**Kick-off: 200 W AC servo motor, 60 mm frame**

Our customer sells servo drives to builders of packaging machines and small robots. It wants a matching motor under its own brand, made by us. Its users swap motors on running lines, so ours must fit the standard mounting and the customer's cables. We plan for 60,000 a year at a works cost of no more than €65, encoder included.

**Ratings.** 200 W on a 230 V drive: 0.637 N m at 3000 rpm within 1.5 A, 2.2 N m peak within 5.6 A, 6000 rpm at most. No holding brake. The shaft takes 245 N across at mid-length and 88 N along, either way. Under those loads at 3000 rpm the bearings last 20,000 hours.

**Position.** Absolute, 23 bits a turn. The turn count survives power-off, and nobody changes a battery. The drive gives 5 V and one RS-485 pair.

**Mounting.** Flange 60 mm square, pilot 50 h7 × 3 mm, four M4 screws on a 70 mm circle, driven from the motor's side. Shaft 11 h6, reaching 30 mm from the mounting face, for a 4 × 4 × 20 key, with an M4 thread in its end.

**Plugs.** Both enter from the same side, square to the shaft. Power has four poles at 3.1 mm and four M2 screws on 20.4 × 13.8 mm. The encoder plug has seven pins and four M2 screws on 8.6 × 15 mm. Neither may go in reversed, and earth connects first.

**Room.** 90 mm behind the mounting face, 40 mm from the axis to the top of the sockets, 1.1 kg.

**Environment.** 40 °C and wash-down: IP67 with the plugs on, except where the shaft comes out. Insulation to IEC 60034-1, class F.

**Means.** We have board assembly, sheet metal, moulding, grinding, machining, winding and presswork in house. Suppliers cover castings of all kinds, extrusions, forgings, sintered and headed parts, magnets, bearings and coatings.

The designer's answer:

**Torque in 90 mm**

The motor has to be short, closed and cheap, and those three pull against each other. I start with torque. A 60 mm square leaves room for a stator of about 56 mm, and I give it a 33 mm bore. With 27 mm of stack, 0.637 N m asks for a shear of 0.637 / (2π × 0.0165² × 0.027) = 14 kPa in the gap, and the peak asks for 48 kPa. That calls for neodymium magnets. Ferrite is cheaper, but with about a third of the flux it needs some 80 mm of stack, which alone fills most of the room.

A distributed four-pole winding would run smoothly, but its end turns stand out by about half a pole pitch, 16 mm at each end. Coils wound on single teeth stand out 4.1 mm. The difference is 24 mm, and would take an 80 mm motor to 104. So I choose twelve teeth and ten poles.

A core in twelve segments would pack more copper, but the 0.35 mm air gap would then depend on twelve joints. I keep whole laminations, 77 of 0.35 mm steel, and wind in place with a needle. The needle needs a 1.2 mm lane between coils. Beside it, 73 turns of 0.375 mm wire, 0.434 mm over the enamel, fill 65% of the 16.6 mm² there.

Twelve slots and ten poles cog 60 times a turn, every 6°. I split the magnets into two rows, 3° apart, so that the main ripple cancels. One rotor lamination serves both rows, because its ribs sit 1.5° off symmetry and the second row is stacked the other way up. A 0.15 mm glass band holds the magnets. At 6000 rpm each pulls with 0.00195 kg × 0.0145 m × 628² = 11 N, which puts 9 MPa in the band.

**Shaft loads and the optical gap**

The load of 245 N acts 20 mm in front of the front bearing's middle, and the bearings stand 45.5 mm apart. The front one carries 245 × 65.5 / 45.5 = 353 N and the rear one 108 N. A 6001 in front, at 5.1 kN, lasts about 17,000 hours, which is too short. A 6002 would pass. The bracket has room for a 6003, so I take its margin: (6000 / 353)³ million turns are 27,000 hours.

The rear bearing is a 6000. A wave washer preloads the pair with 50 N, so inward thrust puts 138 N on it, and it lasts about 22,000 hours. Its outer ring is bonded against a shoulder beside the encoder. The shaft then grows toward the front, away from the encoder's gap. Outward thrust leaves 88 − 50 = 38 N for about 600 mm² of bond and for the inner ring's press fit.

The shaft is C45. Its weakest loaded section is the 10.6 mm grinding relief behind the output end, where 245 N × 12 mm gives 25 MPa. Tripled for its sharp corners, and with peak torque, that is 90 MPa; C45 bears about 250 in rotating bending.

**Heat, water and 230 V in one closed box**

IP67 rules out vents. The copper loses 3 × 1.5² × 3.4 Ω = 23 W cold and about 30 W hot, nearly all of which leaves through the housing. So the stator is bonded into an aluminium frame, and epoxy fills the slots and surrounds the end turns. Aramid paper lines the slots and folds over the saddles of the PPS tooth insulators.

The housing is a frame between two brackets, clamped by four long M3 screws. An extruded frame would need the socket's pad and window milled out of a full-length rib on every piece. At 60,000 a year and €65, a die casting brings pad, window and corner channels out of the tool, and only fits, joint faces and holes are machined. Zinc casts faster and wears the tool less, but the three castings hold about 67 cm³: 0.18 kg in aluminium, 0.44 kg in zinc. The mass limit decides for A380. The corner channels let a key reach the M4 screws from behind.

O-rings seal the three spigots. The two 1 mm cords sit in 0.775 mm of height, a squeeze of 22%. Both sockets are bedded in adhesive.

Loose leads inside would have to be placed and soldered by hand. Instead each phase contact has a rigid leg that ends in a ring-shaped board, and this board also joins the 24 coil pins into a star. Everything on it is soldered from the open rear end before potting. The earth contact has its own 0.84 mm² tail to a tag, held on bare metal by an M3 screw and a serrated washer. Its blades stand 0.5 mm above the live ones.

**Reading 23 bits behind a hot motor**

A magnet on the shaft's end over a Hall chip would be the cheapest encoder, but such chips stop well short of 23 bits. I use a 30 mm glass disc, lit from below, with a detector 0.5 mm above it. For the turn count a gear train would wear and take length. A ring magnet on the hub and a Wiegand wire on the board give a pulse each half turn, strong enough to feed the counter without a supply. A drawn steel cup keeps outside fields away from them.

A cylindrical hub needs play to slide on, so I use a 1:10 taper and a centre screw. The two tapers are held to ±0.003 and ±0.005 mm, which moves the disc by at most 0.008 × 10 = 0.08 mm either way. I expect the tightened screw to draw the hub in by about 0.1 mm more, away from the detector, which has to be tested. The disc has 0.1 mm of room on the hub and is centred under a camera to 0.003 mm. At the 12.3 mm track that is still 50 arc seconds, far coarser than one count, so each encoder is calibrated against a master.

**Putting it together, and taking it apart**

The earth tag and power socket go into the empty frame, then the wound stator from the front, the ring board from the rear, and the resin. The rotor stands in the front bracket while the stator comes down over it on a guide, because the magnets pull hard. Rear bracket, tie screws, encoder and cover follow. The encoder's wires are 100 mm long, so the cover can lie beside the motor while the plug goes in. Four screws open the encoder for service. The potted stator can't be repaired.

**What the brief gets**

- Torque: to be tested. I estimate 0.66 N m at 1.5 A and 2.32 N m at 5.6 A, hot. Margins of about 4 and 5% are the thinnest in the design; if they vanish, the stack must grow.
- 6000 rpm: to be tested. At 0.48 N m/A the motor makes 0.48 × 628 / √3 = 174 V between lines, below the supply, but the winding's own drop must be added.
- Shaft loads: met in the shaft, 90 of 250 MPa, and in the rear bearing's bond, 0.06 of several MPa. Its press fit may be only 0.001 mm; on paper that holds about 100 N, but roughness can use it up, so the 38 N have to be tested.
- Bearing life: not shown. The rear's 22,000 hours, the shorter of the two, fall to 20,000 with less than 10 N more preload, so the washer's load and room need limits.
- Position: 23 bits from the detector; accuracy and the unpowered count are to be tested. The 3.3 V regulator, controller, counter and RS-485 driver aren't in the model yet and must be added to the board.
- Mounting: met, with pilot 50 h7 × 3 mm, holes on 70 mm and shaft 11 h6 × 30 mm. Plugs: pitches and screws are as asked; plug drawings must show that the customer's cables fit. Keyways and a rib stop a reversed power plug, and a filled corner stops the encoder's.
- Room: met, 80 of 90 mm behind the face and 36.3 of 40 mm up from the axis.
- Mass: met. Castings 0.18, stator steel 0.21, copper and resin 0.09, rotor with bearings 0.30 and the rest 0.12 make 0.9 of 1.1 kg.
- IP67 and class F: to be tested. The wire carries 13.6 A/mm² continuously, so cooling depends on the resin and on the machine's plate. I expect up to 98 °C in the winding at 40 °C.
- Cost: not costed, which must be done before release. Die casting, needle winding on whole laminations, one rotor sheet for both rows and no loose power leads serve it.

design.py (build123d, millimetres) builds the pieces and their assembly, and ends with product, the parts list, where each made piece names the folder of its shop programs. Its other words: bodies: what moves as one, the first standing still; joins: how the copies of a body hold; joints: a tree, each at 0 in the pose drawn; cables: drawn only; order: each copy with the way it comes from, and how far; show: about six seconds of the product at work; stands: false if it is held, hung or bolted down; mounted: what a wall, door or bench holds; in_place: wound, tied or threaded where it sits; yearly: how many are made in a year; spec: the ratings, loads, sizes and flows of such a product; drives: what moves each axis; tolerances: datums, sizes and fits that matter, by piece. Part 1 of 2:

FILE: design.py
"""200 W AC servo motor with a 60 mm flange: 12 slots, 10 poles, optical absolute encoder, no brake.

Pieces are drawn with the motor's axis along z, rearward from the mounting face, and the sockets toward +y.
"""

import functools
import math

from build123d import *


# ---------------------------------------------------------------- outside
SIDE = 60
LAND = 20  # half the width of each flat, between two corner channels
CHANNEL_R, EDGE_R, CHANNEL_LEAN = 4, 1, 1.5
DRAFT, CORE_DRAFT, CAST_R = 1, 3, 0.5
LEAD_IN = 0.3
Z_FLANGE, Z_FRAME, Z_BRACKET, Z_COVER, Z_PLATE, Z_END = 6, 9.5, 48.5, 53, 60.5, 80
KEY_ANGLE = -3

# Mounting face of the 60 mm servo frame: pilot 50 h7, four M4 clearance holes on PCD 70
FLANGE_R, FLANGE_BREAK = 5, 0.3
PILOT_D, PILOT_H, PILOT_CHAMFER, PILOT_ROOT_R = 50, 3, 0.5, 0.4
BOLT_CIRCLE, BOLT_HOLE, BOLT_CHAMFER = 70, 4.5, 0.4
POCKET_RADII, POCKET_DEPTH, POCKET_RIB = (20.8, 23.6), 4, 6.8
SHAFT_HOLE = 22

# Tie screws and cover screws stand in two opposite pinwheels
SCREW_OUT, SCREW_ASIDE = 27, 16.7
TIE_LENGTH, TIE_HOLE, TIE_SEAT = 47, 3.4, 51
TIE_HEAD, TIE_SOCKET = (5.5, 3), (2.5, 1.6)
TIE_SHANK, TIE_ROLLED, TIE_THREAD, TIE_DRILLED = 2.7, 9, 7.1, 7.9
NOTCH_R, NOTCH_END, NOTCH_FLARE = 3.6, 54.6, 25
COVER_SCREW_LENGTH, COVER_SCREW_HOLE = 12, 2.9

# Power socket and its pad
PAD_X, PAD_Z, PAD_LENGTH, PAD_H, PAD_R, PAD_FILLET = -7.3, 37.5, 19, 3, 1.5, 0.8
PLUG_SCREWS, BUSH_D, BUSH_GRIP, BUSH_LENGTH, BUSH_DRILLED = (20.4, 13.8), 3, 0.03, 3, 3.6
POWER_SIZE, POWER_TOP, POWER_WALL, POWER_R = (14.2, 13), 36.3, 1, 1.2
POWER_SEAT, POWER_FLOOR = 31.7, 1.6
POWER_BAR, KEYWAY_W, KEYWAY_DEPTHS = 1.6, 0.9, (1, 0.5)  # in the bar, and in the rear wall
POWER_RIB = (0.9, 0.6)  # inside the front wall
CONTACT_PITCH, CONTACT_T, BLADE_W, BLADE_GAP, BLADE_TOP, EARTH_LEAD = 3.1, 0.6, 3.5, 2.8, 35.5, 0.5  # the earth blades make first and break last
BRIDGE, Z_LEG, LEG_W, FOOT_R, SHEATH, SHEATH_END_R = (32.15, 32.9), 43.1, 0.8, 25, 0.8, 26.4
BED, LEDGE, WINDOW_DRAFT = 0.15, 0.5, 1.5  # room for the adhesive round a socket, and what it rests on
GATE_POCKET = (3, 0.5, 1.1)  # width, depth and height: in the power socket's foot, it takes the gate's vestige and fills with adhesive
EARTH_AT, EARTH_LEAN = (-12.2, 28.5, 34.7), 55  # the screw leans into the thick metal under the pad, on a slope that is bare of paint
EARTH_SCREW_LENGTH, EARTH_THREAD, EARTH_DRILLED, LOCK_WASHER = 6, 6.2, 7, (3.2, 5.5, 0.45)
LUG_D, LUG_T, LUG_W, EARTH_TAIL_W, EARTH_TAIL_LAP, EARTH_BEND_R = 5.5, 0.4, 2.5, 1.4, 1.8, 0.6

# Encoder cover and its socket
CAP_D, CAP_R, CAP_FILLET = 48.6, 3, 1.5
DISH_D, DISH_DEPTH, DIMPLE_D, DIMPLE_DEPTH, GATE_D = 26, 0.9, 4, 0.6, 1.4
SIDE_RECESS_W, SIDE_RECESS_FLARE, SIDE_RECESS_END, SIDE_RECESS_DEPTH = 30, (2.5, 4), 71.5, 0.6
BLOCK_W, BLOCK_TOP, BLOCK_Z, BLOCK_R = 14.4, 25.7, (58.7, 79.2), 1.5
MOAT_W, MOAT_LOW, MOAT_R, MOAT_START, MOAT_DEPTH = 16.2, 19.7, 2.4, 67, 0.8
SIGNAL_Z, SIGNAL_SIZE, SIGNAL_TOP, SIGNAL_WALL, SIGNAL_R = 69.3, (7.4, 9), 31.2, (1.3, 0.9), 0.6
SIGNAL_KEY = 1.3
SIGNAL_SEAT, SIGNAL_FLOOR, SIGNAL_WINDOW = 23.9, 2, (4.6, 7.6)
INSERT_GRID, INSERT_D, INSERT_LENGTH, INSERT_HOLE_DEPTH, LOCATOR_D = (8.6, 15), 3, 3, 3.3, 2
SIGNAL_PIN_D, SIGNAL_PIN_ROWS, SIGNAL_PIN_PITCH, SIGNAL_PIN_END, SIGNAL_PIN_LENGTH = 0.5, 2, 1.6, 20.8, 9.5
LABEL_SIZE, LABEL_Z, LABEL_Y, LABEL_R, LABEL_T = (34, 15.2), 28.5, 1, 2, 0.1

# ---------------------------------------------------------------- inside
# Housing joints
STATOR_BORE, REAR_BORE, SPIGOT_PLAY, SPIGOT_H = 56, 55.2, 0.03, 2.5
FRONT_SPIGOT_INSIDE, REAR_SPIGOT_INSIDE = 26.9, 26.7  # as cast, at the tip
CORD, GLAND = 1, (0.76, 1.35)  # O-ring, and its gland's height and length
COVER_SPIGOT, COVER_BORE, COVER_CORD, COVER_GLAND = 45, 45.15, 1.5, (1.15, 1.9)
LOBE_CORE_D, LOBE_CORE_DEPTH = 3.6, 3
FRONT_BOSS_R, FRONT_WEB, FRONT_RIB = 20.8, 7, 4
FRONT_DISH_RADII, Z_FRONT_DISH = (19.5, 24), 8.6  # room for the end turns
REAR_BOSS_R, REAR_WEB, Z_DECK = 15.9, 50.5, 56
CAP_BORE, CAP_STEP, CAP_INSIDE_END, CAP_INSIDE_R, PLATE_GROOVE, PLATE_SKIN = 44, (58.8, 60), 77.2, 1, (25.3, 27.3), 2.4

# Bearings: bore, outside, width, inner ring's outside
# At 3000 rpm under the rated 245 N across and 88 N along, with the preload, they last 27,000 and 22,000 hours (ISO 281).
FRONT_BEARING, REAR_BEARING = (17, 35, 10, 22.8), (10, 26, 8, 15.1)
Z_FRONT_BEARING, Z_REAR_BEARING = 0, 46.5
SEAT_GRIP, SEAT_PLAY, SEAT_BOND = 0.005, 0.01, 0.02  # k5 on the shaft; H7 in the front bracket, G7 for retaining compound in the rear one
FRONT_K5, REAR_K5 = (0.001, 0.009), (0.001, 0.007)  # the journals' limits, over the bearings' bores
WAVE_D, WAVE_T, WAVE_ROOM, WAVE_PRESS, WAVES = (28.5, 34.4), 0.4, 1, 0.1, 3
ABUTMENT_D = 22.5

# Stator
SLOTS, STATOR_SHEETS, STATOR_T, Z_STACK = 12, 77, 0.35, 14
STATOR_D, ROTOR_ROOM, STATOR_TURN = 55.95, 33, -1.5  # turned so that the power contacts' feet stand midway between two teeth
TOOTH_W, SLOT_MOUTH, SHOE_BACK, YOKE_FACE, SLOT_FLOOR, PUNCH_R = 4, 2, 17.5, 24.1, 24.3, 0.3
PEG_D, PEG_H, PEG_HOLE, PEG_PITCH, PEG_OUT = 1.1, 2, 1.25, 2.4, 26.4
DOWEL_D, DOWEL_HOLE, DOWEL_LENGTH, DOWEL_NOTCH, NOTCH_ANGLE = 2, 2.03, 3, (2.05, 1.1), 10
LINER_T, LINER_LIP, LINER_CUFF, LINER_FOLD = 0.2, 3, 2.8, 1.7  # over 2 mm of paper lie between wire and steel at each of its edges
SADDLE_H, SADDLE_R, SADDLE_END, CHEEK_W, CHEEK_T, CHEEK_H, INSULATOR_DRAFT = 0.8, 0.4, 27, 6.8, 0.9, 3, 0.6  # the saddle ends 0.6 short of the frame, which leaves room for its gate's vestige
TERMINAL_W, TERMINAL_T, TERMINAL_H, STANDOFF_W, STANDOFF_H = 4.6, 1.9, 3.2, 1.1, 4.8
COIL_PIN_D, COIL_PIN_GRIP, COIL_PIN_LENGTH, COIL_PIN_PITCH, COIL_PIN_DEPTH = 0.8, 0.09, 6, 2.8, 2.4
# The gap between two coils is the winding needle's lane. Beside it a coil has 16.6 mm2, of which its wire, 0.434 over the enamel, fills 65%.
TURNS, WIRE_D, COIL_GAP, END_TURNS = 73, 0.375, 1.2, (1.8, 3.1)
STAR_BOARD_RADII, STAR_BOARD_T, STAR_HOLE, FOOT_HOLE, CREEP_SLOT = (17.4, 26.1), 1.2, 1.1, 1.2, (1, 2.6)
POTTING_BORE, POTTING_GAP, POTTING_FRONT, PIN_COVER = 33.5, 0.4, (10.7, 9.2), 0.8  # the gap lies all round it, toward both brackets

# Rotor
POLES, ROW_SHEETS, ROTOR_T, STAGGER = 10, 27, 0.5, 3
CORE_D, CORE_BORE, RIB, TAB = 26, 18.05, (0.8, 0.6), (2.9, 1.3)
MAGNET_T, MAGNET_EDGE, MAGNET_ARC, BAND_T = 3, 1.2, 32, 0.15
RING_D, RING_T = 31, 2.5
CORE_SEAT, SHOULDER_D, NECK_D, Z_TAIL = 18.02, 21, 13.5, 59.5
TAPER_D, TAPER = 9.5, 1 / 10  # the encoder's seat, ground between the same centres as the journals
TAPER_BAND, HUB_BAND = 0.003, 0.005  # each way on the shaft's taper and the hub's, which are gauged: they set the disc's height
CORE_KEYWAY = (3, 1.6)
RELIEF = (1.5, 0.2)

# Output end: 11 h6 with a keyway to DIN 6885 for a 4 x 4 x 20 key; the M4 centre hole follows DIN 332-D with one plain cone
SHAFT_D, SHAFT_OUT, TIP_CHAMFER = 11, 30, 0.5
KEY_W, KEY_LENGTH, KEY_DEPTH, KEY_FROM_TIP = 4, 20, 2.5, 2
CENTRE_D, END_THREAD, END_DRILLED = 7.2, 10, 13
TAIL_CENTRE_D, TAIL_THREAD, TAIL_DRILLED = 4, 7.2, 9

# Encoder
HUB_D, HUB_FLANGE_D, HUB_FLANGE_T, HUB_POCKET, HUB_HOLE, HUB_WALL, HUB_DRAW = 15, 17, 1, 6, 3.4, 1.4, 0.4
Z_DISC, DISC, COUNT_MAGNET, HUB_SCREW_LENGTH = 62.3, (9, 30, 1), (7.7, 13, 1.2), 8
MAGNET_PLAY, PILOT_SHORT = 0.1, 0.1  # the counter magnet has a spigot of its own, and lies on the disc, whose pilot ends under it
CENTRING = 0.1  # how far the disc can be moved on its hub, each way, until its tracks run true
TRACK_R, OPTICAL_GAP, DETECTOR = 12.3, 0.5, (6, 6, 1.5)
BOARD_D, BOARD_T, BOARD_HOLE, BOARD_SCREW_LENGTH = 39.5, 1.2, 2.2, 16
HOLDER_RADII, HOLDER_T, POST_CIRCLE, POST_D, M2_HOLE = (15, 19.7), 2, 34.6, 4.2, 2.4
POST_ANGLES, GUIDE_ANGLES = (30, 150, 270), (120, 300)
GUIDE_D, GUIDE_LENGTH, GUIDE_DEPTH, GUIDE_DRILLED = 2.5, 16, 3.8, 4.3  # two dowels carry the bracket's position up to the detector's board
GUIDE_PILOT, GUIDE_SEAT, GUIDE_IN_HOLDER, GUIDE_IN_BOARD = 2.4, 2.48, 2.7, 2.55
EMITTER_D, EMITTER_H, EMITTER_RIM, Z_EMITTER = 4.7, 4.2, (5.4, 0.4), 57.4
LEG_D, LEG_HOLE, LEG_PITCH, LEG_OUT, LEG_BEND, LEG_IN = 0.45, 1, 2.54, 17.4, 0.7, 2.2
LAMP_HOUSE_W, LAMP_HOUSE_H, LAMP_BORE, LEG_WAY = 7.4, 4.2, 4.9, (3.8, 1.3)
LAMP_SOCKET, LAMP_FUNNEL = (2.5, 5.1, 3.5), (1.7, 0.7)
TURN_SENSOR, HEADER, HEADER_Y, PLUG, PLUG_OUT, PLUG_PITCH = (15, 5, 3.5), (9.5, 4.2, 4.2), -8, (7.5, 2.6, 4.8), 1.6, 1.25
SHIELD_D, SHIELD_T, SHIELD_DRAW, SHIELD_R, SHIELD_WINDOW = 43.3, 1, 21.3, 3.5, (6, 9)
FLARE_R, FLARE_D = 5, 44.8
SIGNAL_WIRE_D, WIRE_BEND, WIRE_LAY, LOOP_R, PLUG_GRIP = 0.6, 2, 0.7, 14, 0.06

# ---------------------------------------------------------------- worked out
HALF = SIDE / 2
TAP_DRILL = {2: 1.6, 2.5: 2.05, 3: 2.5, 4: 3.3}
DRILL_POINT = 140
TIE_AT = [(SCREW_ASIDE, SCREW_OUT), (-SCREW_OUT, SCREW_ASIDE), (-SCREW_ASIDE, -SCREW_OUT), (SCREW_OUT, -SCREW_ASIDE)]
COVER_SCREW_AT = [(-x, y) for x, y in TIE_AT]
PAD_TOP = HALF + PAD_H
PLUG_SCREW_AT = [(PAD_X + i * PLUG_SCREWS[0] / 2, PAD_Z + k * PLUG_SCREWS[1] / 2) for i, k in ((-1, -1), (1, -1), (1, 1), (-1, 1))]
CONTACT_X = [(1.5 - i) * CONTACT_PITCH for i in range(4)]  # U, V, W, earth
FOOT_AT = [(PAD_X + x, math.sqrt(FOOT_R ** 2 - (PAD_X + x) ** 2)) for x in CONTACT_X[:3]]
INSERT_AT = [(i * INSERT_GRID[0] / 2, SIGNAL_Z + k * INSERT_GRID[1] / 2) for k in (1, -1) for i in (1, -1)]
SIGNAL_PIN_AT = [((-1) ** i * SIGNAL_PIN_ROWS / 2, (3 - i) * SIGNAL_PIN_PITCH / 2) for i in range(7)]
STACK = STATOR_SHEETS * STATOR_T
Z_STACK_MID, Z_STACK_END = Z_STACK + STACK / 2, Z_STACK + STACK
PITCH = 360 / SLOTS
COIL_PIN_OUT = YOKE_FACE + TERMINAL_T / 2
Z_STAR_BOARD = Z_STACK_END + STANDOFF_H
Z_COIL_PIN = Z_STACK_END + TERMINAL_H - COIL_PIN_DEPTH
Z_PIN_END = Z_COIL_PIN + COIL_PIN_LENGTH
ROW = ROW_SHEETS * ROTOR_T
Z_CORE_END = Z_STACK + 2 * ROW
Z_SEAT_END = Z_REAR_BEARING + REAR_BEARING[2]
Z_GAUGE = (Z_SEAT_END + Z_TAIL) / 2
Z_WAVE = Z_FRONT_BEARING - WAVE_ROOM
Z_SHOULDER = Z_FRONT_BEARING + FRONT_BEARING[2]
Z_HUB_SCREW = Z_DISC - HUB_FLANGE_T
Z_BOARD = Z_DISC + DISC[2] + OPTICAL_GAP + DETECTOR[2]
Z_BOARD_BACK = Z_BOARD + BOARD_T
Z_PLUG_END = Z_BOARD_BACK + HEADER[2] + PLUG_OUT
SHAFT_STEPS = [  # diameter, from, to
    (SHAFT_D, -SHAFT_OUT, -PILOT_H),
    (FRONT_BEARING[0] + SEAT_GRIP, -PILOT_H, Z_SHOULDER),
    (SHOULDER_D, Z_SHOULDER, Z_STACK - RING_T),
    (CORE_SEAT, Z_STACK - RING_T, Z_CORE_END + RING_T),
    (NECK_D, Z_CORE_END + RING_T, Z_REAR_BEARING),
    (REAR_BEARING[0] + SEAT_GRIP, Z_REAR_BEARING, Z_SEAT_END),
]
SHAFT_RELIEFS = [  # diameter of the seat, where its grinding relief begins
    (SHAFT_D, -PILOT_H - RELIEF[0]),
    (FRONT_BEARING[0], Z_SHOULDER - RELIEF[0]),
    (CORE_SEAT, Z_STACK - RING_T),
    (REAR_BEARING[0], Z_REAR_BEARING),
]
UP = (Align.CENTER, Align.CENTER, Align.MIN)
DOWN = (Align.CENTER, Align.CENTER, Align.MAX)


def tan(degrees):
    return math.tan(math.radians(degrees))


def polar(r, degrees):
    return r * math.cos(math.radians(degrees)), r * math.sin(math.radians(degrees))


def turned(point, degrees):
    return polar(math.hypot(*point), math.degrees(math.atan2(point[1], point[0])) + degrees)


def taper_radius(z):
    return (TAPER_D - (z - Z_SEAT_END) * TAPER) / 2


BOLT_AT = [polar(BOLT_CIRCLE / 2, 45 + 90 * i) for i in range(4)]
POST_AT = [polar(POST_CIRCLE / 2, a) for a in POST_ANGLES]
GUIDE_AT = [polar(POST_CIRCLE / 2, a) for a in GUIDE_ANGLES]
LEG_AT = [(LEG_OUT, s * LEG_PITCH / 2) for s in (-1, 1)]
COIL_PIN_AT = [turned((s * COIL_PIN_PITCH / 2, COIL_PIN_OUT), STATOR_TURN + i * PITCH) for i in range(SLOTS) for s in (1, -1)]
PEG_AT = [turned((s * PEG_PITCH / 2, PEG_OUT), i * PITCH) for i in range(SLOTS) for s in (1, -1)]
DOWEL_PLACE = Rotation(0, 0, STATOR_TURN + NOTCH_ANGLE) * Location(Plane((HALF, 0, Z_STACK_MID), x_dir=(0, 1, 0), z_dir=(-1, 0, 0)))  # sealed with adhesive, under the rating label
EARTH_SEAT = Plane(EARTH_AT, x_dir=(0, 0, 1), z_dir=(*polar(1, 90 - EARTH_LEAN), 0))


# ---------------------------------------------------------------- shared sketches and features
def level(y, x=0, z=0):
    """A plane parallel to the top face, looking up; its y runs toward the shaft."""
    return Plane((x, y, z), x_dir=(1, 0, 0), z_dir=(0, 1, 0))


def polygon(corners, plane=Plane.XY):
    """A closed outline; a third number at a corner is its radius."""
    with BuildSketch(plane) as sketch:
        Polygon(*[c[:2] for c in corners], align=None)
        for radius in sorted({c[2] for c in corners if len(c) > 2}):
            fillet([v for v in sketch.vertices() if any(c[2:] == (radius,) and math.dist(c[:2], (v.X, v.Y)) < 1e-4 for c in corners)], radius)
    return sketch.sketch


def half_section(corners):
    """An outline of (radius, z) to be revolved about the axis."""
    return polygon(corners, Plane.XZ)


def rounded(plane, width, height, radius):
    with BuildSketch(plane) as sketch:
        RectangleRounded(width, height, radius)
    return sketch.sketch


def body_outline(z):
    """The 60 mm square with four corner channels that clear the mounting screws."""
    root = LAND + (HALF - LAND) * tan(CHANNEL_LEAN)
    corner = [(HALF, LAND, EDGE_R), (root, root, CHANNEL_R), (LAND, HALF, EDGE_R)]
    return polygon([(*turned(c[:2], 90 * i), c[2]) for i in range(4) for c in corner], Plane.XY.offset(z))


def tie_notches(z, flare=0):
    """Room for the four tie screw heads, open to the outside; in the cover they flare toward the flats."""
    side, far = SCREW_ASIDE - NOTCH_R, 3 * NOTCH_R
    with BuildSketch(Plane.XY.offset(z)) as sketch:
        with PolarLocations(0, 4):
            with Locations((side, SCREW_OUT - NOTCH_R)):
                RectangleRounded(4 * NOTCH_R, 4 * NOTCH_R, NOTCH_R, align=(Align.MIN, Align.MIN))
            if flare:
                Polygon((side, SCREW_OUT), (SCREW_ASIDE, SCREW_OUT + far), (side - far * tan(flare), SCREW_OUT + far), align=None)
    return sketch.sketch


@functools.cache
def blind_hole(d, depth, thread=None, thread_depth=0):
    """The room of a drilled hole from z = 0 down, with the drill's point and its thread."""
    with BuildPart() as hole:
        revolve(half_section([(0, 0), (d / 2, 0), (d / 2, -depth), (0, -depth - d / 2 / tan(DRILL_POINT / 2))]), Axis.Z)
        if thread:
            Cylinder(thread / 2, thread_depth, align=DOWN)
    return hole.part


def tapped_hole(thread, thread_depth, depth):
    return blind_hole(TAP_DRILL[thread], depth, thread, thread_depth)


def arc_pockets(radii, mouth, floor, rib):
    """Four cored pockets in a ring, between ribs on the diagonals."""
    lean = abs(floor - mouth) * tan(CORE_DRAFT)
    with BuildPart() as pockets:
        revolve(half_section([(radii[0], mouth), (radii[1], mouth), (radii[1] - lean, floor, 0.8), (radii[0] + lean, floor, 0.8)]), Axis.Z)
        for angle in (45, 135):
            section = polygon([(-rib / 2, mouth), (rib / 2, mouth), (rib / 2 + lean, floor), (-rib / 2 - lean, floor)], Plane.XZ.rotated((0, 0, angle)))
            extrude(section, HALF, both=True, mode=Mode.SUBTRACT)
        ends = pockets.faces().filter_by(GeomType.PLANE).filter_by(Axis.Z, reverse=True)
        fillet([edge for edge in ends.edges() if abs(edge.center().Z - mouth) > 0.1], CAST_R)
    return pockets.part


def rim(radius, tip, root, stock, edge=LEAD_IN):
    """The outside of a spigot from its tip to its root: drafted as cast, or turned with a lead-in."""
    if stock:
        foot, face = radius + stock + abs(root - tip) * tan(2 * DRAFT), root + math.copysign(stock, tip - root)
        return [(radius + stock, tip), (foot, face, CAST_R), (foot + 1.5 * CAST_R, face), (foot + 1.5 * CAST_R, root)]
    return [(radius - edge, tip), (radius, tip + math.copysign(edge, root - tip)), (radius, root)]


def ring(bore, outside, thickness):
    with BuildPart() as part:
        with BuildSketch():
            Circle(outside / 2)
            Circle(bore / 2, mode=Mode.SUBTRACT)
        extrude(amount=thickness)
    return part.part


# ---------------------------------------------------------------- housing
def front_casting(stock=0.0):
    """The front bracket before its bores and holes; stock lies on the faces that are turned."""
    with BuildPart() as part:
        extrude(rounded(Plane.XY, SIDE, SIDE, FLANGE_R), Z_FLANGE, taper=DRAFT)
        fillet(part.edges().group_by(Axis.Z)[-1], CAST_R)
        extrude(body_outline(0), Z_FRAME + stock, taper=DRAFT)
        if stock:
            extrude(rounded(Plane.XY, SIDE, SIDE, FLANGE_R), -stock, taper=DRAFT)
            with Locations((0, 0, Z_FRAME)):
                Cylinder(FRONT_SPIGOT_INSIDE + stock, stock, align=UP, mode=Mode.SUBTRACT)
        pilot = rim(PILOT_D / 2, -PILOT_H, 0, stock, PILOT_CHAMFER)
        if not stock:
            pilot = [*pilot[:2], (PILOT_D / 2, 0, PILOT_ROOT_R), (PILOT_D / 2 + 1, 0)]
        revolve(half_section([(0, 1), (0, -PILOT_H), *pilot, (pilot[-1][0], 1)]), Axis.Z)
        top, inside = Z_FRAME + SPIGOT_H, FRONT_SPIGOT_INSIDE
        revolve(half_section([(inside - 1, Z_FRAME), (inside - 1, top), *rim((STATOR_BORE - SPIGOT_PLAY) / 2, top, Z_FRAME, stock)]), Axis.Z)
        dish = [(FRONT_DISH_RADII[0], top), (FRONT_DISH_RADII[0], Z_FRAME), (FRONT_DISH_RADII[1], Z_FRONT_DISH), (inside - (top - Z_FRONT_DISH) * tan(CORE_DRAFT), Z_FRONT_DISH, CAST_R), (inside, top)]
        revolve(half_section(dish), Axis.Z, mode=Mode.SUBTRACT)
        add(arc_pockets(POCKET_RADII, -PILOT_H, POCKET_DEPTH - PILOT_H, POCKET_RIB), mode=Mode.SUBTRACT)
        add(arc_pockets((FRONT_BOSS_R, inside - 0.9), Z_FRAME, FRONT_WEB, FRONT_RIB), mode=Mode.SUBTRACT)
    return part.part


def make_front_bracket():
    seat = (FRONT_BEARING[1] + SEAT_PLAY) / 2
    with BuildPart() as part:
        add(front_casting())
        mounting_face = part.faces().filter_by(Plane.XY).sort_by(Axis.Z)[1]
        chamfer(mounting_face.outer_wire().edges(), FLANGE_BREAK)
        bore = [(0, -PILOT_H), (SHAFT_HOLE / 2, -PILOT_H), (SHAFT_HOLE / 2, Z_WAVE), (seat, Z_WAVE), (seat, Z_FRAME - LEAD_IN), (seat + LEAD_IN, Z_FRAME), (0, Z_FRAME)]
        revolve(half_section(bore), Axis.Z, mode=Mode.SUBTRACT)
        with Locations(Plane.YX):
            with Locations(*BOLT_AT):
                CounterSinkHole(BOLT_HOLE / 2, BOLT_HOLE / 2 + BOLT_CHAMFER, Z_FRAME, 90)
        with Locations(*[(x, y, Z_FRAME) for x, y in TIE_AT]):
            add(tapped_hole(3, TIE_THREAD, TIE_DRILLED), mode=Mode.SUBTRACT)
    return part.part


def socket_pad():
    """The raised pad, blended into the top and flush with the channel beside it."""
    width, sunk = 2 * (LAND + PAD_X) + 0.1, 1.5
    with BuildPart() as part:
        extrude(rounded(level(HALF, PAD_X, PAD_Z), width + 2 * PAD_FILLET + 0.4, PAD_LENGTH + 2 * PAD_FILLET + 0.4, PAD_FILLET / 2), -sunk)
        extrude(rounded(level(HALF, PAD_X, PAD_Z), width, PAD_LENGTH, PAD_R), PAD_H, taper=CHANNEL_LEAN)
        fillet(part.faces().filter_by(Axis.Y).sort_by(Axis.Y)[1].inner_wires()[0].edges(), PAD_FILLET)
        root = LAND + (HALF - LAND) * tan(CHANNEL_LEAN)
        split(bisect_by=Plane((-LAND, HALF, 0), z_dir=(root - HALF, root - LAND, 0)), keep=Keep.BOTTOM)
    return part.part


@functools.cache
def socket_window():
    """The way of the contacts into the bore, with a slope for the earth screw."""
    mouth = Plane((PAD_X, POWER_SEAT, PAD_Z + LEDGE / 2), x_dir=(1, 0, 0), z_dir=(0, -1, 0))
    with BuildPart() as window:
        extrude(rounded(mouth, POWER_SIZE[0] + 2 * (BED - LEDGE), POWER_SIZE[1] + 2 * BED - LEDGE, POWER_R + BED), POWER_SEAT - FOOT_R + 1, taper=WINDOW_DRAFT)
        split(bisect_by=EARTH_SEAT, keep=Keep.TOP)
    return window.part


def frame_casting(stock=0.0):
    """The frame before its bore and holes; stock lies on both ends."""
    width, length = POWER_SIZE[0] + 2 * BED, POWER_SIZE[1] + 2 * BED
    with BuildPart() as part:
        extrude(body_outline(Z_FRAME - stock), Z_BRACKET - Z_FRAME + 2 * stock)
        add(socket_pad())
        extrude(rounded(level(POWER_SEAT, PAD_X, PAD_Z), width, length, POWER_R + BED), PAD_TOP - POWER_SEAT, taper=-DRAFT, mode=Mode.SUBTRACT)
        add(socket_window(), mode=Mode.SUBTRACT)
        for z, way in ((Z_FRAME - stock, 1), (Z_BRACKET + stock, -1)):  # cored lobes, which also clear the cover screws' tips
            with BuildSketch(Plane((0, 0, z), x_dir=(1, 0, 0), z_dir=(0, 0, way))):
                with Locations(*[(x, y * way) for x, y in COVER_SCREW_AT]):
                    Circle(LOBE_CORE_D / 2 + stock * tan(CORE_DRAFT))
            extrude(amount=LOBE_CORE_DEPTH + stock, taper=CORE_DRAFT, mode=Mode.SUBTRACT)
    return part.part


FRAME_BORE = [  # from the front: gland, front register and stator seat, shoulder, rear register, gland
    (STATOR_BORE / 2 + GLAND[0] + LEAD_IN / 2, Z_FRAME), (STATOR_BORE / 2 + GLAND[0], Z_FRAME + LEAD_IN), (STATOR_BORE / 2 + GLAND[0], Z_FRAME + GLAND[1]),
    (STATOR_BORE / 2, Z_FRAME + GLAND[1]), (STATOR_BORE / 2, Z_STACK_END), (REAR_BORE / 2, Z_STACK_END), (REAR_BORE / 2, Z_BRACKET - GLAND[1]),
    (REAR_BORE / 2 + GLAND[0], Z_BRACKET - GLAND[1]), (REAR_BORE / 2 + GLAND[0], Z_BRACKET - LEAD_IN), (REAR_BORE / 2 + GLAND[0] + LEAD_IN / 2, Z_BRACKET),
]


def make_frame():
    # A painted die casting
    with BuildPart() as part:
        add(frame_casting())
        revolve(half_section([(0, Z_FRAME), *FRAME_BORE, (0, Z_BRACKET)]), Axis.Z, mode=Mode.SUBTRACT)
        with Locations(*[(x, y, Z_BRACKET) for x, y in TIE_AT]):
            Hole(TIE_HOLE / 2, Z_BRACKET - Z_FRAME)
        with Locations(*[level(PAD_TOP, x, z) for x, z in PLUG_SCREW_AT]):
            add(blind_hole(BUSH_D - 0.1, BUSH_DRILLED, BUSH_D, BUSH_LENGTH), mode=Mode.SUBTRACT)
        with Locations(EARTH_SEAT):
            add(tapped_hole(3, EARTH_THREAD, EARTH_DRILLED), mode=Mode.SUBTRACT)
        with Locations(DOWEL_PLACE):
            Cylinder(DOWEL_HOLE / 2, 2 * DOWEL_LENGTH, mode=Mode.SUBTRACT)
    return part.part


def rear_casting(stock=0.0):
    """The rear bracket before its bores and holes; stock lies on the faces that are turned."""
    tip, inside = Z_BRACKET - SPIGOT_H, REAR_SPIGOT_INSIDE
    with BuildPart() as part:
        extrude(body_outline(Z_BRACKET), Z_COVER - Z_BRACKET + stock, taper=DRAFT)
        if stock:
            extrude(body_outline(Z_BRACKET), -stock, taper=DRAFT)
        extrude(tie_notches(TIE_SEAT), Z_COVER - TIE_SEAT + stock, mode=Mode.SUBTRACT)
        revolve(half_section([(0, Z_COVER), (0, Z_DECK + stock), *rim(COVER_SPIGOT / 2, Z_DECK + stock, Z_COVER, stock)]), Axis.Z)
        revolve(half_section([(0, Z_BRACKET), (0, tip), *rim((REAR_BORE - SPIGOT_PLAY) / 2, tip, Z_BRACKET, stock)]), Axis.Z)
        hollow = [(0, tip), (inside, tip), (inside - (REAR_WEB - tip) * tan(CORE_DRAFT), REAR_WEB, 0.8), (REAR_BOSS_R + (REAR_WEB - Z_REAR_BEARING) * tan(CORE_DRAFT), REAR_WEB, 0.8),
                  (REAR_BOSS_R, Z_REAR_BEARING), (0, Z_REAR_BEARING)]
        revolve(half_section(hollow), Axis.Z, mode=Mode.SUBTRACT)
    return part.part


def make_rear_bracket():
    seat, mouth = (REAR_BEARING[1] + SEAT_BOND) / 2, Z_REAR_BEARING
    with BuildPart() as part:
        add(rear_casting())
        bore = [(0, mouth), (seat + LEAD_IN, mouth), (seat, mouth + LEAD_IN), (seat, Z_SEAT_END), (ABUTMENT_D / 2, Z_SEAT_END), (ABUTMENT_D / 2, Z_DECK), (0, Z_DECK)]
        revolve(half_section(bore), Axis.Z, mode=Mode.SUBTRACT)
        for spots, d in ((TIE_AT, TIE_HOLE), (COVER_SCREW_AT, 2.5), (POST_AT, 2)):
            with Locations(*[(x, y, Z_DECK) for x, y in spots]):
                Hole(d / 2, Z_DECK - mouth)
        with Locations(*[(x, y, Z_DECK) for x, y in GUIDE_AT]):
            add(blind_hole(GUIDE_PILOT, GUIDE_DRILLED, GUIDE_SEAT, GUIDE_DEPTH), mode=Mode.SUBTRACT)
    return part.part


def cap_radius(z):
    return CAP_D / 2 - (z - Z_PLATE) * tan(DRAFT)


def cover_room():
    """What the mould's core forms inside the cover."""
    gland, bore = COVER_SPIGOT / 2 + COVER_GLAND[0], COVER_BORE / 2
    corners = [(0, Z_COVER), (gland + LEAD_IN, Z_COVER), (gland, Z_COVER + LEAD_IN), (gland, Z_COVER + COVER_GLAND[1]), (bore, Z_COVER + COVER_GLAND[1]),
               (bore - (CAP_STEP[0] - Z_COVER - COVER_GLAND[1]) * tan(DRAFT), CAP_STEP[0]), (CAP_BORE / 2, CAP_STEP[1]),
               (CAP_BORE / 2 - (CAP_INSIDE_END - CAP_STEP[1]) * tan(DRAFT), CAP_INSIDE_END, CAP_INSIDE_R), (0, CAP_INSIDE_END)]
    floor = Z_PLATE - PLATE_SKIN
    lean = (floor - Z_COVER) * tan(CORE_DRAFT)
    with BuildPart() as room:
        revolve(half_section([(PLATE_GROOVE[0], Z_COVER), (PLATE_GROOVE[1], Z_COVER), (PLATE_GROOVE[1] - lean, floor, 0.6), (PLATE_GROOVE[0] + lean, floor, 0.6)]), Axis.Z)
        with Locations(level(0, 0, BLOCK_Z[0] - 1.5)):
            Box(BLOCK_W + 4, 2 * PLATE_SKIN, HALF, align=(Align.CENTER, Align.MAX, Align.MIN), mode=Mode.SUBTRACT)
        revolve(half_section(corners), Axis.Z)
        extrude(tie_notches(Z_COVER, NOTCH_FLARE), NOTCH_END - Z_COVER)
        with BuildSketch(Plane.XY.offset(NOTCH_END)):
            with Locations(*TIE_AT):
                Circle(COVER_SCREW_HOLE / 2)
        extrude(amount=floor - NOTCH_END, taper=CORE_DRAFT)
        with BuildSketch(Plane.XY.offset(Z_COVER)):
            with Locations(*COVER_SCREW_AT):
                Circle(COVER_SCREW_HOLE / 2 + (Z_PLATE - Z_COVER) * tan(DRAFT))
        extrude(amount=Z_PLATE - Z_COVER, taper=DRAFT)
    return room.part


def block_notch():
    """The way of the encoder plug over the block, cut into the plate."""
    with BuildPart() as notch:
        extrude(rounded(level(BLOCK_TOP, 0, (BLOCK_Z[0] + Z_END + HALF) / 2), BLOCK_W, Z_END + HALF - BLOCK_Z[0], EDGE_R), HALF, taper=-DRAFT)
    return notch.part


def side_recess():
    """Seen from the side, it flares toward the plate."""
    half, (long, wide) = SIDE_RECESS_W / 2, SIDE_RECESS_FLARE
    edge = [(half + wide, Z_PLATE), (half + 0.5, Z_PLATE + long, 2), (half, SIDE_RECESS_END, 0.5)]
    return polygon(edge + [(-y, *rest) for y, *rest in edge[::-1]], Plane.YZ)


def make_encoder_cover():
    dish, rear = Z_END - DISH_DEPTH, BLOCK_W / 2 - (BLOCK_Z[1] - Z_PLATE) * tan(DRAFT)
    cap = [(0, Z_PLATE - 1), (CAP_D / 2 + 2 * CAP_FILLET, Z_PLATE - 1), (CAP_D / 2 + 2 * CAP_FILLET, Z_PLATE), (CAP_D / 2, Z_PLATE, CAP_FILLET), (cap_radius(Z_END), Z_END, CAP_R),
           (DISH_D / 2, Z_END), (DISH_D / 2 - 0.2, dish), (DIMPLE_D / 2, dish), (DIMPLE_D / 2 - 0.2, dish - DIMPLE_DEPTH), (GATE_D / 2, dish - DIMPLE_DEPTH), (GATE_D / 2 - 0.1, dish - 0.2), (0, dish - 0.2)]
    with BuildPart() as part:
        extrude(body_outline(Z_COVER), Z_PLATE - Z_COVER, taper=DRAFT)
        revolve(half_section(cap), Axis.Z)
        with BuildPart(mode=Mode.SUBTRACT):  # the moat round the socket's block
            inner, end = cap_radius(Z_END) - CAP_R, Z_END - MOAT_DEPTH - 0.1
            revolve(half_section([(cap_radius(MOAT_START) - MOAT_DEPTH, MOAT_START), (HALF, MOAT_START), (HALF, Z_END), (inner - 0.3, Z_END), (inner - 0.2, end), (cap_radius(end) - MOAT_DEPTH, end, CAP_R - 1)]), Axis.Z)
            extrude(rounded(Plane((0, MOAT_LOW + HALF / 2, MOAT_START)), MOAT_W, HALF, MOAT_R), Z_END - MOAT_START, taper=-DRAFT, mode=Mode.INTERSECT)
        block = [(-BLOCK_W / 2, -Z_PLATE), (-rear, -BLOCK_Z[1], BLOCK_R), (rear, -BLOCK_Z[1], BLOCK_R), (BLOCK_W / 2, -Z_PLATE)]
        extrude(polygon(block, level(BLOCK_TOP)), BLOCK_TOP - CAP_D / 2 + 2 * CAP_R, dir=(0, -1, 0))
        add(block_notch(), mode=Mode.SUBTRACT)
        with BuildPart(mode=Mode.SUBTRACT):  # the shallow recess in each side of the cap
            revolve(half_section([(cap_radius(Z_PLATE) - SIDE_RECESS_DEPTH, Z_PLATE), (HALF, Z_PLATE), (HALF, Z_END), (cap_radius(Z_END) - SIDE_RECESS_DEPTH, Z_END)]), Axis.Z)
            extrude(side_recess(), SIDE, both=True, mode=Mode.INTERSECT)
        add(cover_room(), mode=Mode.SUBTRACT)
        seat = level(SIGNAL_SEAT, 0, SIGNAL_Z)
        extrude(rounded(seat, SIGNAL_SIZE[0] + 2 * BED, SIGNAL_SIZE[1] + 2 * BED, SIGNAL_R + BED), BLOCK_TOP - SIGNAL_SEAT, mode=Mode.SUBTRACT)
        extrude(rounded(seat, *SIGNAL_WINDOW, SIGNAL_R), -4, mode=Mode.SUBTRACT)
        with Locations(*[level(BLOCK_TOP, x, z) for x, z in INSERT_AT]):
            Cylinder(INSERT_D / 2, INSERT_HOLE_DEPTH, align=DOWN, mode=Mode.SUBTRACT)
        with Locations(level(BLOCK_TOP, 0, INSERT_AT[0][1])):
            Cylinder(LOCATOR_D / 2, LOCATOR_D, align=DOWN, mode=Mode.SUBTRACT)
    return part.part


def make_tie_screw():
    """A through bolt, longer than the standard's: an ISO 4762 M3 head, and M3 rolled on the end of a thin shank."""
    (head, height), tip = TIE_HEAD, -TIE_LENGTH
    with BuildPart() as part:
        revolve(half_section([(0, tip), (TIE_SHANK / 2 - 0.1, tip), (1.5, tip + 0.25), (1.5, tip + TIE_ROLLED), (TIE_SHANK / 2, tip + TIE_ROLLED), (TIE_SHANK / 2, 0, 0.2),
                              (head / 2, 0, 0.2), (head / 2, height, 0.4), (0, height)]), Axis.Z)
        with BuildSketch(Plane.XY.offset(height)):
            RegularPolygon(TIE_SOCKET[0] / 2, 6, major_radius=False)
        extrude(amount=-TIE_SOCKET[1], mode=Mode.SUBTRACT)
    return part.part


def make_label():
    with BuildPart() as part:
        extrude(rounded(Plane.XY, *LABEL_SIZE, LABEL_R), LABEL_T)
    return part.part


# ---------------------------------------------------------------- sockets: z points out of the motor, z = 0 is the seat
CONTACT_PLACES = [Location(Plane((x + CONTACT_T / 2, 0, 0), x_dir=(0, -1, 0), z_dir=(-1, 0, 0))) for x in CONTACT_X]
SIGNAL_PIN_PLACES = [Location((x, -z, SIGNAL_PIN_END - SIGNAL_SEAT)) for x, z in SIGNAL_PIN_AT]
LEG_REAR = Z_LEG - PAD_Z
EARTH_BEND = 90 - EARTH_LEAN
# Where the earth contact's outer face meets the top of the lug, and where its bend begins
EARTH_KNEE = EARTH_AT[1] + (LOCK_WASHER[2] + LUG_T) / math.cos(math.radians(EARTH_LEAN)) - (PAD_X + CONTACT_X[3] - CONTACT_T / 2 - EARTH_AT[0]) * tan(EARTH_LEAN)
EARTH_BEND_START = EARTH_KNEE + (EARTH_BEND_R + CONTACT_T) * tan(EARTH_BEND / 2)


def contact_outline(top, tail):
    """Two blades on one bridge, which give the plug two places to grip, and the corners of a tail: along the motor, and above the seat."""
    near, far = BLADE_GAP / 2, BLADE_GAP / 2 + BLADE_W
    corners = [(-far, BRIDGE[0], 0.3), *tail, (LEG_REAR, BRIDGE[1], 0.3), (far, BRIDGE[1], 0.3), (far, top, 0.5), (near, top, 0.5), (near, BRIDGE[1], 0.3),
               (-near, BRIDGE[1], 0.3), (-near, top, 0.5), (-far, top, 0.5)]
    return [(x, y - POWER_SEAT, *radius) for x, y, *radius in corners]


def phase_outline(phase):
    """The leg goes down behind the stack, and its foot runs rearward through the connection board."""
    low, high, front, tip = FOOT_AT[phase][1] - LEG_W / 2, FOOT_AT[phase][1] + LEG_W / 2, LEG_REAR - LEG_W, Z_PIN_END - PAD_Z
    return contact_outline(BLADE_TOP, [(front, BRIDGE[0], 0.3), (front, low, 0.6), (tip, low, 0.35), (tip, high, 0.35), (LEG_REAR, high, 0.3)])


def earth_outline(end, *radius):
    front = LEG_REAR - EARTH_TAIL_W
    return contact_outline(BLADE_TOP + EARTH_LEAD, [(front, BRIDGE[0], 0.3), (front, end, *radius), (LEG_REAR, end, *radius)])


@functools.cache
def make_power_contact(phase):
    with BuildPart() as part:
        extrude(polygon(phase_outline(phase)), CONTACT_T, dir=(0, 0, 1))
    return part.part


@functools.cache
def make_earth_contact():
    """Its tail is bent to lie on the earth lug."""
    with BuildPart() as part:
        extrude(polygon(earth_outline(EARTH_BEND_START)), CONTACT_T, dir=(0, 0, 1))
        hinge = Axis((0, EARTH_BEND_START - POWER_SEAT, -EARTH_BEND_R), (1, 0, 0))
        revolve(part.faces().sort_by(Axis.Y)[0], hinge, EARTH_BEND)
        extrude(part.faces().filter_by(GeomType.PLANE).sort_by(Axis.Y)[0], EARTH_TAIL_LAP)
    return part.part


def power_contacts():
    return [place * contact for place, contact in zip(CONTACT_PLACES, [*map(make_power_contact, range(3)), make_earth_contact()])]


@functools.cache
def make_power_socket():
    """Keyways and a rib run from floor to rim: a plug that is turned round stops on the rim, short of every blade."""
    height = POWER_TOP - POWER_SEAT
    cell = (POWER_SIZE[0] - 2 * POWER_WALL, (POWER_SIZE[1] - POWER_BAR) / 2 - POWER_WALL)
    with BuildPart() as part:
        extrude(rounded(Plane.XY, *POWER_SIZE, POWER_R), height, taper=0.5)
        with Locations((0, POWER_SIZE[1] / 2)):
            Box(*GATE_POCKET, align=(Align.CENTER, Align.MAX, Align.MIN), mode=Mode.SUBTRACT)
        for side, depth in zip((-1, 1), KEYWAY_DEPTHS):
            with BuildSketch(Plane((0, -side * (POWER_BAR + cell[1]) / 2, height), x_dir=(1, 0, 0), z_dir=(0, 0, -1))):
                RectangleRounded(*cell, 0.4)
                with Locations((CONTACT_PITCH, cell[1] / 2), (-CONTACT_PITCH, cell[1] / 2)):
                    Rectangle(KEYWAY_W, 2 * depth)
                if side < 0:
                    with Locations((0, -cell[1] / 2)):
                        Rectangle(POWER_RIB[0], 2 * POWER_RIB[1], mode=Mode.SUBTRACT)
            extrude(amount=height - POWER_FLOOR, taper=DRAFT, mode=Mode.SUBTRACT)
        with BuildPart():  # a tongue sheathes the three live legs on their way through the frame
            with BuildSketch(Plane.XY.rotated((180, 0, 0))):
                with Locations((CONTACT_X[1], LEG_REAR - LEG_W / 2)):
                    Rectangle(2 * CONTACT_PITCH + CONTACT_T + 2 * SHEATH, LEG_W + 2 * SHEATH)
            extrude(amount=POWER_SEAT - FOOT_AT[2][1])
            with Locations((-PAD_X, 0, -POWER_SEAT)):
                Cylinder(SHEATH_END_R, SIDE, rotation=(90, 0, 0), mode=Mode.SUBTRACT)
        add(power_contacts(), mode=Mode.SUBTRACT)
    return part.part


@functools.cache
def make_signal_pin():
    with BuildPart() as part:
        Cylinder(SIGNAL_PIN_D / 2, SIGNAL_PIN_LENGTH, align=UP)
        chamfer(part.edges().sort_by(Axis.Z)[-1], 0.15)
    return part.part

def make_encoder_socket():
    """One corner is filled up to the rim: a plug that is turned round stops there, short of the pins."""
    height = SIGNAL_TOP - SIGNAL_SEAT
    x, y = SIGNAL_SIZE[0] / 2 - SIGNAL_WALL[0], SIGNAL_SIZE[1] / 2 - SIGNAL_WALL[1]
    with BuildPart() as part:
        extrude(rounded(Plane.XY, *SIGNAL_SIZE, SIGNAL_R), height, taper=0.5)
        mouth = Plane((0, 0, height), x_dir=(1, 0, 0), z_dir=(0, 0, -1))
        cavity = [(x, -y, 0.4), (x, y, 0.4), (SIGNAL_KEY - x, y, 0.4), (-x, y - SIGNAL_KEY, 0.4), (-x, -y, 0.4)]
        extrude(polygon(cavity, mouth), height - SIGNAL_FLOOR, taper=DRAFT, mode=Mode.SUBTRACT)
        with Locations(*SIGNAL_PIN_PLACES):
            add(make_signal_pin(), mode=Mode.SUBTRACT)
    return part.part


def make_earth_lug():
    """A solder tag whose tail points along +x."""
    with BuildPart() as part:
        with BuildSketch():
            Circle(LUG_D / 2)
            Rectangle(Z_LEG - EARTH_AT[2], LUG_W, align=(Align.MIN, Align.CENTER))
            Circle(LOCK_WASHER[0] / 2, mode=Mode.SUBTRACT)
        extrude(amount=LUG_T)
    return part.part


# ---------------------------------------------------------------- stator: a tooth points along +y
def beside_lane(y, width):
    """The point at y on the edge of a lane down the middle of the slot."""
    return y * tan(PITCH / 2) - width / 2 / math.cos(math.radians(PITCH / 2)), y


def slot_side(lane, inset=0.0):
    """One side of a slot, from the edge of a lane along the shoe and the flank to the slot's floor, for the tooth on +y."""
    back, flank, yoke = SHOE_BACK + inset, TOOTH_W / 2 + inset, YOKE_FACE - inset
    along, across = polar(1, PITCH / 2)
    radius = () if inset else (PUNCH_R,)
    return [beside_lane(back, lane), (flank, back, *radius), (flank, yoke, *radius), ((SLOT_FLOOR - inset - yoke * along) / across, yoke)]


def across_slot(side):
    """That side and its mirror image on the next tooth."""
    return side + [(*turned((-x, y), -PITCH), *radius) for x, y, *radius in side[::-1]]


SLOT_OUTLINE = across_slot([beside_lane(ROTOR_ROOM / 2 - 1.5, SLOT_MOUTH)] + slot_side(SLOT_MOUTH))
WEDGE_T = COIL_GAP - 2 * LINER_T
COIL_ENDS = (SHOE_BACK + LINER_T, YOKE_FACE - LINER_T)


def former(inset):
    """The section of a tooth with its two saddles, and that much paper round it."""
    return rounded(level(COIL_ENDS[0]), TOOTH_W + 2 * inset, STACK + 2 * (SADDLE_H + inset), SADDLE_R + inset)


def stator_sketch():
    with BuildSketch() as sketch:
        Circle(STATOR_D / 2)
        Circle(ROTOR_ROOM / 2, mode=Mode.SUBTRACT)
        with PolarLocations(0, SLOTS):
            add(polygon(SLOT_OUTLINE), mode=Mode.SUBTRACT)
    return sketch.sketch


def make_stator_lamination():
    with BuildPart() as part:
        with BuildSketch():
            add(stator_sketch())
            with Locations(*PEG_AT):
                Circle(PEG_HOLE / 2, mode=Mode.SUBTRACT)
            with Locations(polar(STATOR_D / 2, NOTCH_ANGLE - 90)):
                Rectangle(DOWEL_NOTCH[0], 2 * DOWEL_NOTCH[1], NOTCH_ANGLE, mode=Mode.SUBTRACT)
        extrude(amount=STATOR_T)
    return part.part


@functools.cache
def make_slot_liner():
    """Its lips line the mouth during winding and are then turned up beside the coils; on the flanks its cuffs fold over the saddles."""
    lip, depth = SHOE_BACK + LINER_LIP, COIL_ENDS[1] - COIL_ENDS[0]
    outside, inside = [beside_lane(lip, WEDGE_T)] + slot_side(WEDGE_T), [beside_lane(lip, COIL_GAP)] + slot_side(COIL_GAP, LINER_T)
    with BuildPart() as fold:
        extrude(former(LINER_T), depth)
        extrude(former(0), depth, mode=Mode.SUBTRACT)
        split(bisect_by=Plane.YZ.offset(TOOTH_W / 2 - LINER_FOLD))
    with BuildPart() as flank:
        with Locations((TOOTH_W / 2, COIL_ENDS[0])):
            Box(LINER_T, depth, 2 * STACK, align=(Align.MIN, Align.MIN, Align.CENTER))
    middle = Plane.YZ.rotated((0, 0, -PITCH / 2))
    folds, flanks = ([side.part, side.part.mirror(middle)] for side in (fold, flank))
    with BuildPart() as part:
        extrude(polygon(across_slot([c[:2] for c in outside]) + across_slot(inside)[::-1]), STACK / 2 + LINER_CUFF, both=True)
        add(flanks, mode=Mode.SUBTRACT)
        add(folds)
    return part.part


@functools.cache
def make_slot_wedge():
    """Slid into the needle's lane after winding: it holds both lips against their coils and parts the phases."""
    start = math.hypot(*beside_lane(SHOE_BACK + LINER_T, 0))
    with BuildPart() as part:
        with Locations(Rotation(0, 0, -PITCH / 2) * Location((0, start))):
            Box(WEDGE_T, SLOT_FLOOR - LINER_T - start, STACK + 2 * LINER_CUFF, align=(Align.CENTER, Align.MIN, Align.CENTER))
    return part.part


@functools.cache
def make_tooth_insulator():
    """Lies on one end of a tooth: a saddle for the wire, a cheek toward the rotor, and a block for two pins."""
    with BuildPart() as part:
        saddle = [(-TOOTH_W / 2, 0), (TOOTH_W / 2, 0), (TOOTH_W / 2, SADDLE_H, SADDLE_R), (-TOOTH_W / 2, SADDLE_H, SADDLE_R)]
        extrude(polygon(saddle, Plane.XZ.offset(CHEEK_T / 2 - SHOE_BACK)), SADDLE_END - SHOE_BACK + CHEEK_T / 2, dir=(0, 1, 0))
        for y, size, height in ((SHOE_BACK - CHEEK_T / 2, (CHEEK_W, CHEEK_T), CHEEK_H), (COIL_PIN_OUT, (TERMINAL_W, TERMINAL_T), TERMINAL_H), (COIL_PIN_OUT, (STANDOFF_W, TERMINAL_T), STANDOFF_H)):
            with BuildSketch():
                with Locations((0, y)):
                    Rectangle(*size)
            extrude(amount=height, taper=INSULATOR_DRAFT)
        with Locations((0, PEG_OUT)):
            with GridLocations(PEG_PITCH, 0, 2, 1):
                Cylinder(PEG_D / 2, PEG_H, align=DOWN)
        chamfer(part.edges().group_by(Axis.Z)[0], 0.2)
        with Locations((0, COIL_PIN_OUT, TERMINAL_H)):
            with GridLocations(COIL_PIN_PITCH, 0, 2, 1):
                Cylinder((COIL_PIN_D - COIL_PIN_GRIP) / 2, COIL_PIN_DEPTH, align=DOWN, mode=Mode.SUBTRACT)
    return part.part


@functools.cache
def make_coil():
    """The winding of one tooth, with its start and its finish wrapped round two pins."""
    length, wrap = STACK + 2 * (SADDLE_H + LINER_T), STACK / 2 + TERMINAL_H
    with BuildPart() as part:
        loft([rounded(level(y), 2 * beside_lane(y, COIL_GAP)[0], length + 2 * build, build + SADDLE_R + LINER_T) for y, build in zip(COIL_ENDS, END_TURNS)], ruled=True)
        extrude(former(LINER_T), YOKE_FACE - SHOE_BACK, mode=Mode.SUBTRACT)
        for side in (1, -1):
            split(bisect_by=Plane.XZ.rotated((0, 0, side * PITCH / 2)).offset(LINER_T - SLOT_FLOOR))
        for x in (COIL_PIN_PITCH / 2, -COIL_PIN_PITCH / 2):
            with Locations(level(COIL_ENDS[1] - WIRE_D, x, wrap + WIRE_D)):
                Cylinder(WIRE_D / 2, COIL_PIN_OUT - COIL_ENDS[1] + WIRE_D, align=UP)
            with Locations((x, COIL_PIN_OUT, wrap)):
                Cylinder(COIL_PIN_D / 2 + WIRE_D, 2 * WIRE_D, align=UP)
                Cylinder(COIL_PIN_D / 2, 2 * WIRE_D, align=UP, mode=Mode.SUBTRACT)
    return part.part


@functools.cache
def make_coil_pin():
    with BuildPart() as part:
        Cylinder(COIL_PIN_D / 2, COIL_PIN_LENGTH, align=UP)
    return part.part


def connection_outline():
    """A ring, with a slot on each side of the middle phase's pad for the resin to fill."""
    with BuildSketch() as sketch:
        Circle(STAR_BOARD_RADII[1])
        Circle(STAR_BOARD_RADII[0], mode=Mode.SUBTRACT)
        with Locations(*[((a[0] + b[0]) / 2, (a[1] + b[1]) / 2) for a, b in zip(FOOT_AT, FOOT_AT[1:])]):
            SlotOverall(2 * CREEP_SLOT[1], CREEP_SLOT[0], rotation=90, mode=Mode.SUBTRACT)
    return sketch.sketch


def make_connection_board():
    with BuildPart() as part:
        extrude(connection_outline(), STAR_BOARD_T)
        with Locations(*COIL_PIN_AT):
            Hole(STAR_HOLE / 2)
        with Locations(*FOOT_AT):
            Hole(FOOT_HOLE / 2)
    return part.part


TOOTH_PLACES = [Location((0, 0, Z_STACK_MID), (0, 0, STATOR_TURN + i * PITCH)) for i in range(SLOTS)]
INSULATOR_PLACES = [tooth * Location((0, 0, 0), (0, flip, 0)) * Location((0, 0, STACK / 2)) for flip in (0, 180) for tooth in TOOTH_PLACES]
COIL_PIN_PLACES = [Location((x, y, Z_COIL_PIN)) for x, y in COIL_PIN_AT]
POWER_PLACE = Location(level(POWER_SEAT, PAD_X, PAD_Z))
EARTH_PLACES = [Location(EARTH_SEAT.offset(height)) for height in (0, LOCK_WASHER[2], LOCK_WASHER[2] + LUG_T)]  # washer, lug, screw


def make_potting():
    """Resin through the slots, round the end turns, pins and board, and up to the power socket's floor; poured under vacuum round a mandrel."""
    bore, front, rear = POTTING_BORE / 2, POTTING_FRONT[1], Z_PIN_END + PIN_COVER
    steps = (Z_FRAME + SPIGOT_H + POTTING_GAP, Z_BRACKET - SPIGOT_H - POTTING_GAP)
    necks = (FRONT_SPIGOT_INSIDE - POTTING_GAP, REAR_SPIGOT_INSIDE - POTTING_GAP)
    with BuildPart() as part:
        add(socket_window())
        with Locations((0, 0, Z_STACK)):
            Cylinder(STATOR_BORE / 2, STACK, align=UP, mode=Mode.SUBTRACT)
        revolve(half_section([
            (bore, POTTING_FRONT[0]), (FRONT_DISH_RADII[1], front), (necks[0] - (steps[0] - front) * tan(CORE_DRAFT), front, CAST_R), (necks[0], steps[0]),
            (STATOR_BORE / 2, steps[0]), (STATOR_BORE / 2, Z_STACK), (FOOT_R, Z_STACK), (FOOT_R, Z_STACK_END), (REAR_BORE / 2, Z_STACK_END), (REAR_BORE / 2, steps[1]),
            (necks[1], steps[1]), (necks[1] - (rear - steps[1]) * tan(CORE_DRAFT), rear, CAST_R), (bore, rear)]), Axis.Z)
        extrude(Location((0, 0, Z_STACK), (0, 0, STATOR_TURN)) * stator_sketch(), STACK, dir=(0, 0, 1), mode=Mode.SUBTRACT)
        extrude(Location((0, 0, Z_STAR_BOARD)) * connection_outline(), STAR_BOARD_T, dir=(0, 0, 1), mode=Mode.SUBTRACT)
        for piece, places in ((make_slot_liner(), TOOTH_PLACES), (make_slot_wedge(), TOOTH_PLACES), (make_tooth_insulator(), INSULATOR_PLACES), (make_coil(), TOOTH_PLACES),
                              (make_coil_pin(), COIL_PIN_PLACES), (make_power_socket(), [POWER_PLACE]), (power_contacts(), [POWER_PLACE]),
                              (ring(*LOCK_WASHER), EARTH_PLACES[:1]), (make_earth_lug(), EARTH_PLACES[1:2]), (make_earth_screw(), EARTH_PLACES[2:])):
            with Locations(*places):
                add(piece, mode=Mode.SUBTRACT)
    return part.part.solids().sort_by(SortBy.VOLUME)[-1]


# ---------------------------------------------------------------- rotor: the keyways point along +y
def make_shaft():
    thickest = max(SHAFT_STEPS)
    corners = [(0, -SHAFT_OUT)]
    for d, start, end in SHAFT_STEPS:
        edge = TIP_CHAMFER if d == SHAFT_D else LEAD_IN
        corners += [(d / 2 - edge, start), (d / 2, start + edge)] if start <= thickest[1] else [(d / 2, start)]
        corners += [(d / 2, end - edge), (max(d / 2 - edge, TAPER_D / 2), end)] if end >= thickest[2] else [(d / 2, end)]
    corners += [(taper_radius(Z_TAIL - LEAD_IN), Z_TAIL - LEAD_IN), (taper_radius(Z_TAIL) - LEAD_IN, Z_TAIL)]
    with BuildPart() as part:
        revolve(half_section(corners + [(0, Z_TAIL)]), Axis.Z)
        for d, z in SHAFT_RELIEFS:
            with Locations((0, 0, z)):
                add(ring(d - 2 * RELIEF[1], d + 1, RELIEF[0]), mode=Mode.SUBTRACT)
        with BuildSketch(level(SHAFT_D / 2 - KEY_DEPTH, 0, KEY_FROM_TIP + KEY_LENGTH / 2 - SHAFT_OUT)):
            SlotOverall(KEY_LENGTH, KEY_W, rotation=90)
        extrude(amount=KEY_DEPTH, mode=Mode.SUBTRACT)
        with BuildSketch(level(CORE_BORE / 2 - CORE_KEYWAY[1], 0, Z_STACK + ROW + RING_T / 2)):  # for the laminations' tab
            SlotCenterToCenter(2 * ROW + RING_T, CORE_KEYWAY[0], rotation=90)
        extrude(amount=CORE_KEYWAY[0], mode=Mode.SUBTRACT)
        for end, centre, hole in ((Plane.YX.offset(SHAFT_OUT), CENTRE_D, tapped_hole(4, END_THREAD, END_DRILLED)), (Plane.XY.offset(Z_TAIL), TAIL_CENTRE_D, tapped_hole(3, TAIL_THREAD, TAIL_DRILLED))):
            with Locations(end):
                add(hole, mode=Mode.SUBTRACT)
                Cone(0, centre / 2, centre / 2 / tan(30), align=DOWN, mode=Mode.SUBTRACT)
    return part.part


RIB_ANGLES = [STAGGER / 2 + (i + 0.5) * 360 / POLES for i in range(POLES)]


def make_rotor_lamination():
    """Its ribs are turned by half the stagger from symmetry about the key tab: the second row is stacked the other way up."""
    with BuildPart() as part:
        with BuildSketch():
            Circle(CORE_D / 2)
            with Locations(*[Location((0, 0, 0), (0, 0, a)) * Location((0, CORE_D / 2)) for a in RIB_ANGLES]):
                Rectangle(RIB[0], 2 * RIB[1])
            Circle(CORE_BORE / 2, mode=Mode.SUBTRACT)
            with Locations((0, CORE_BORE / 2)):
                Rectangle(TAB[0], 2 * TAB[1])
        extrude(amount=ROTOR_T)
    return part.part
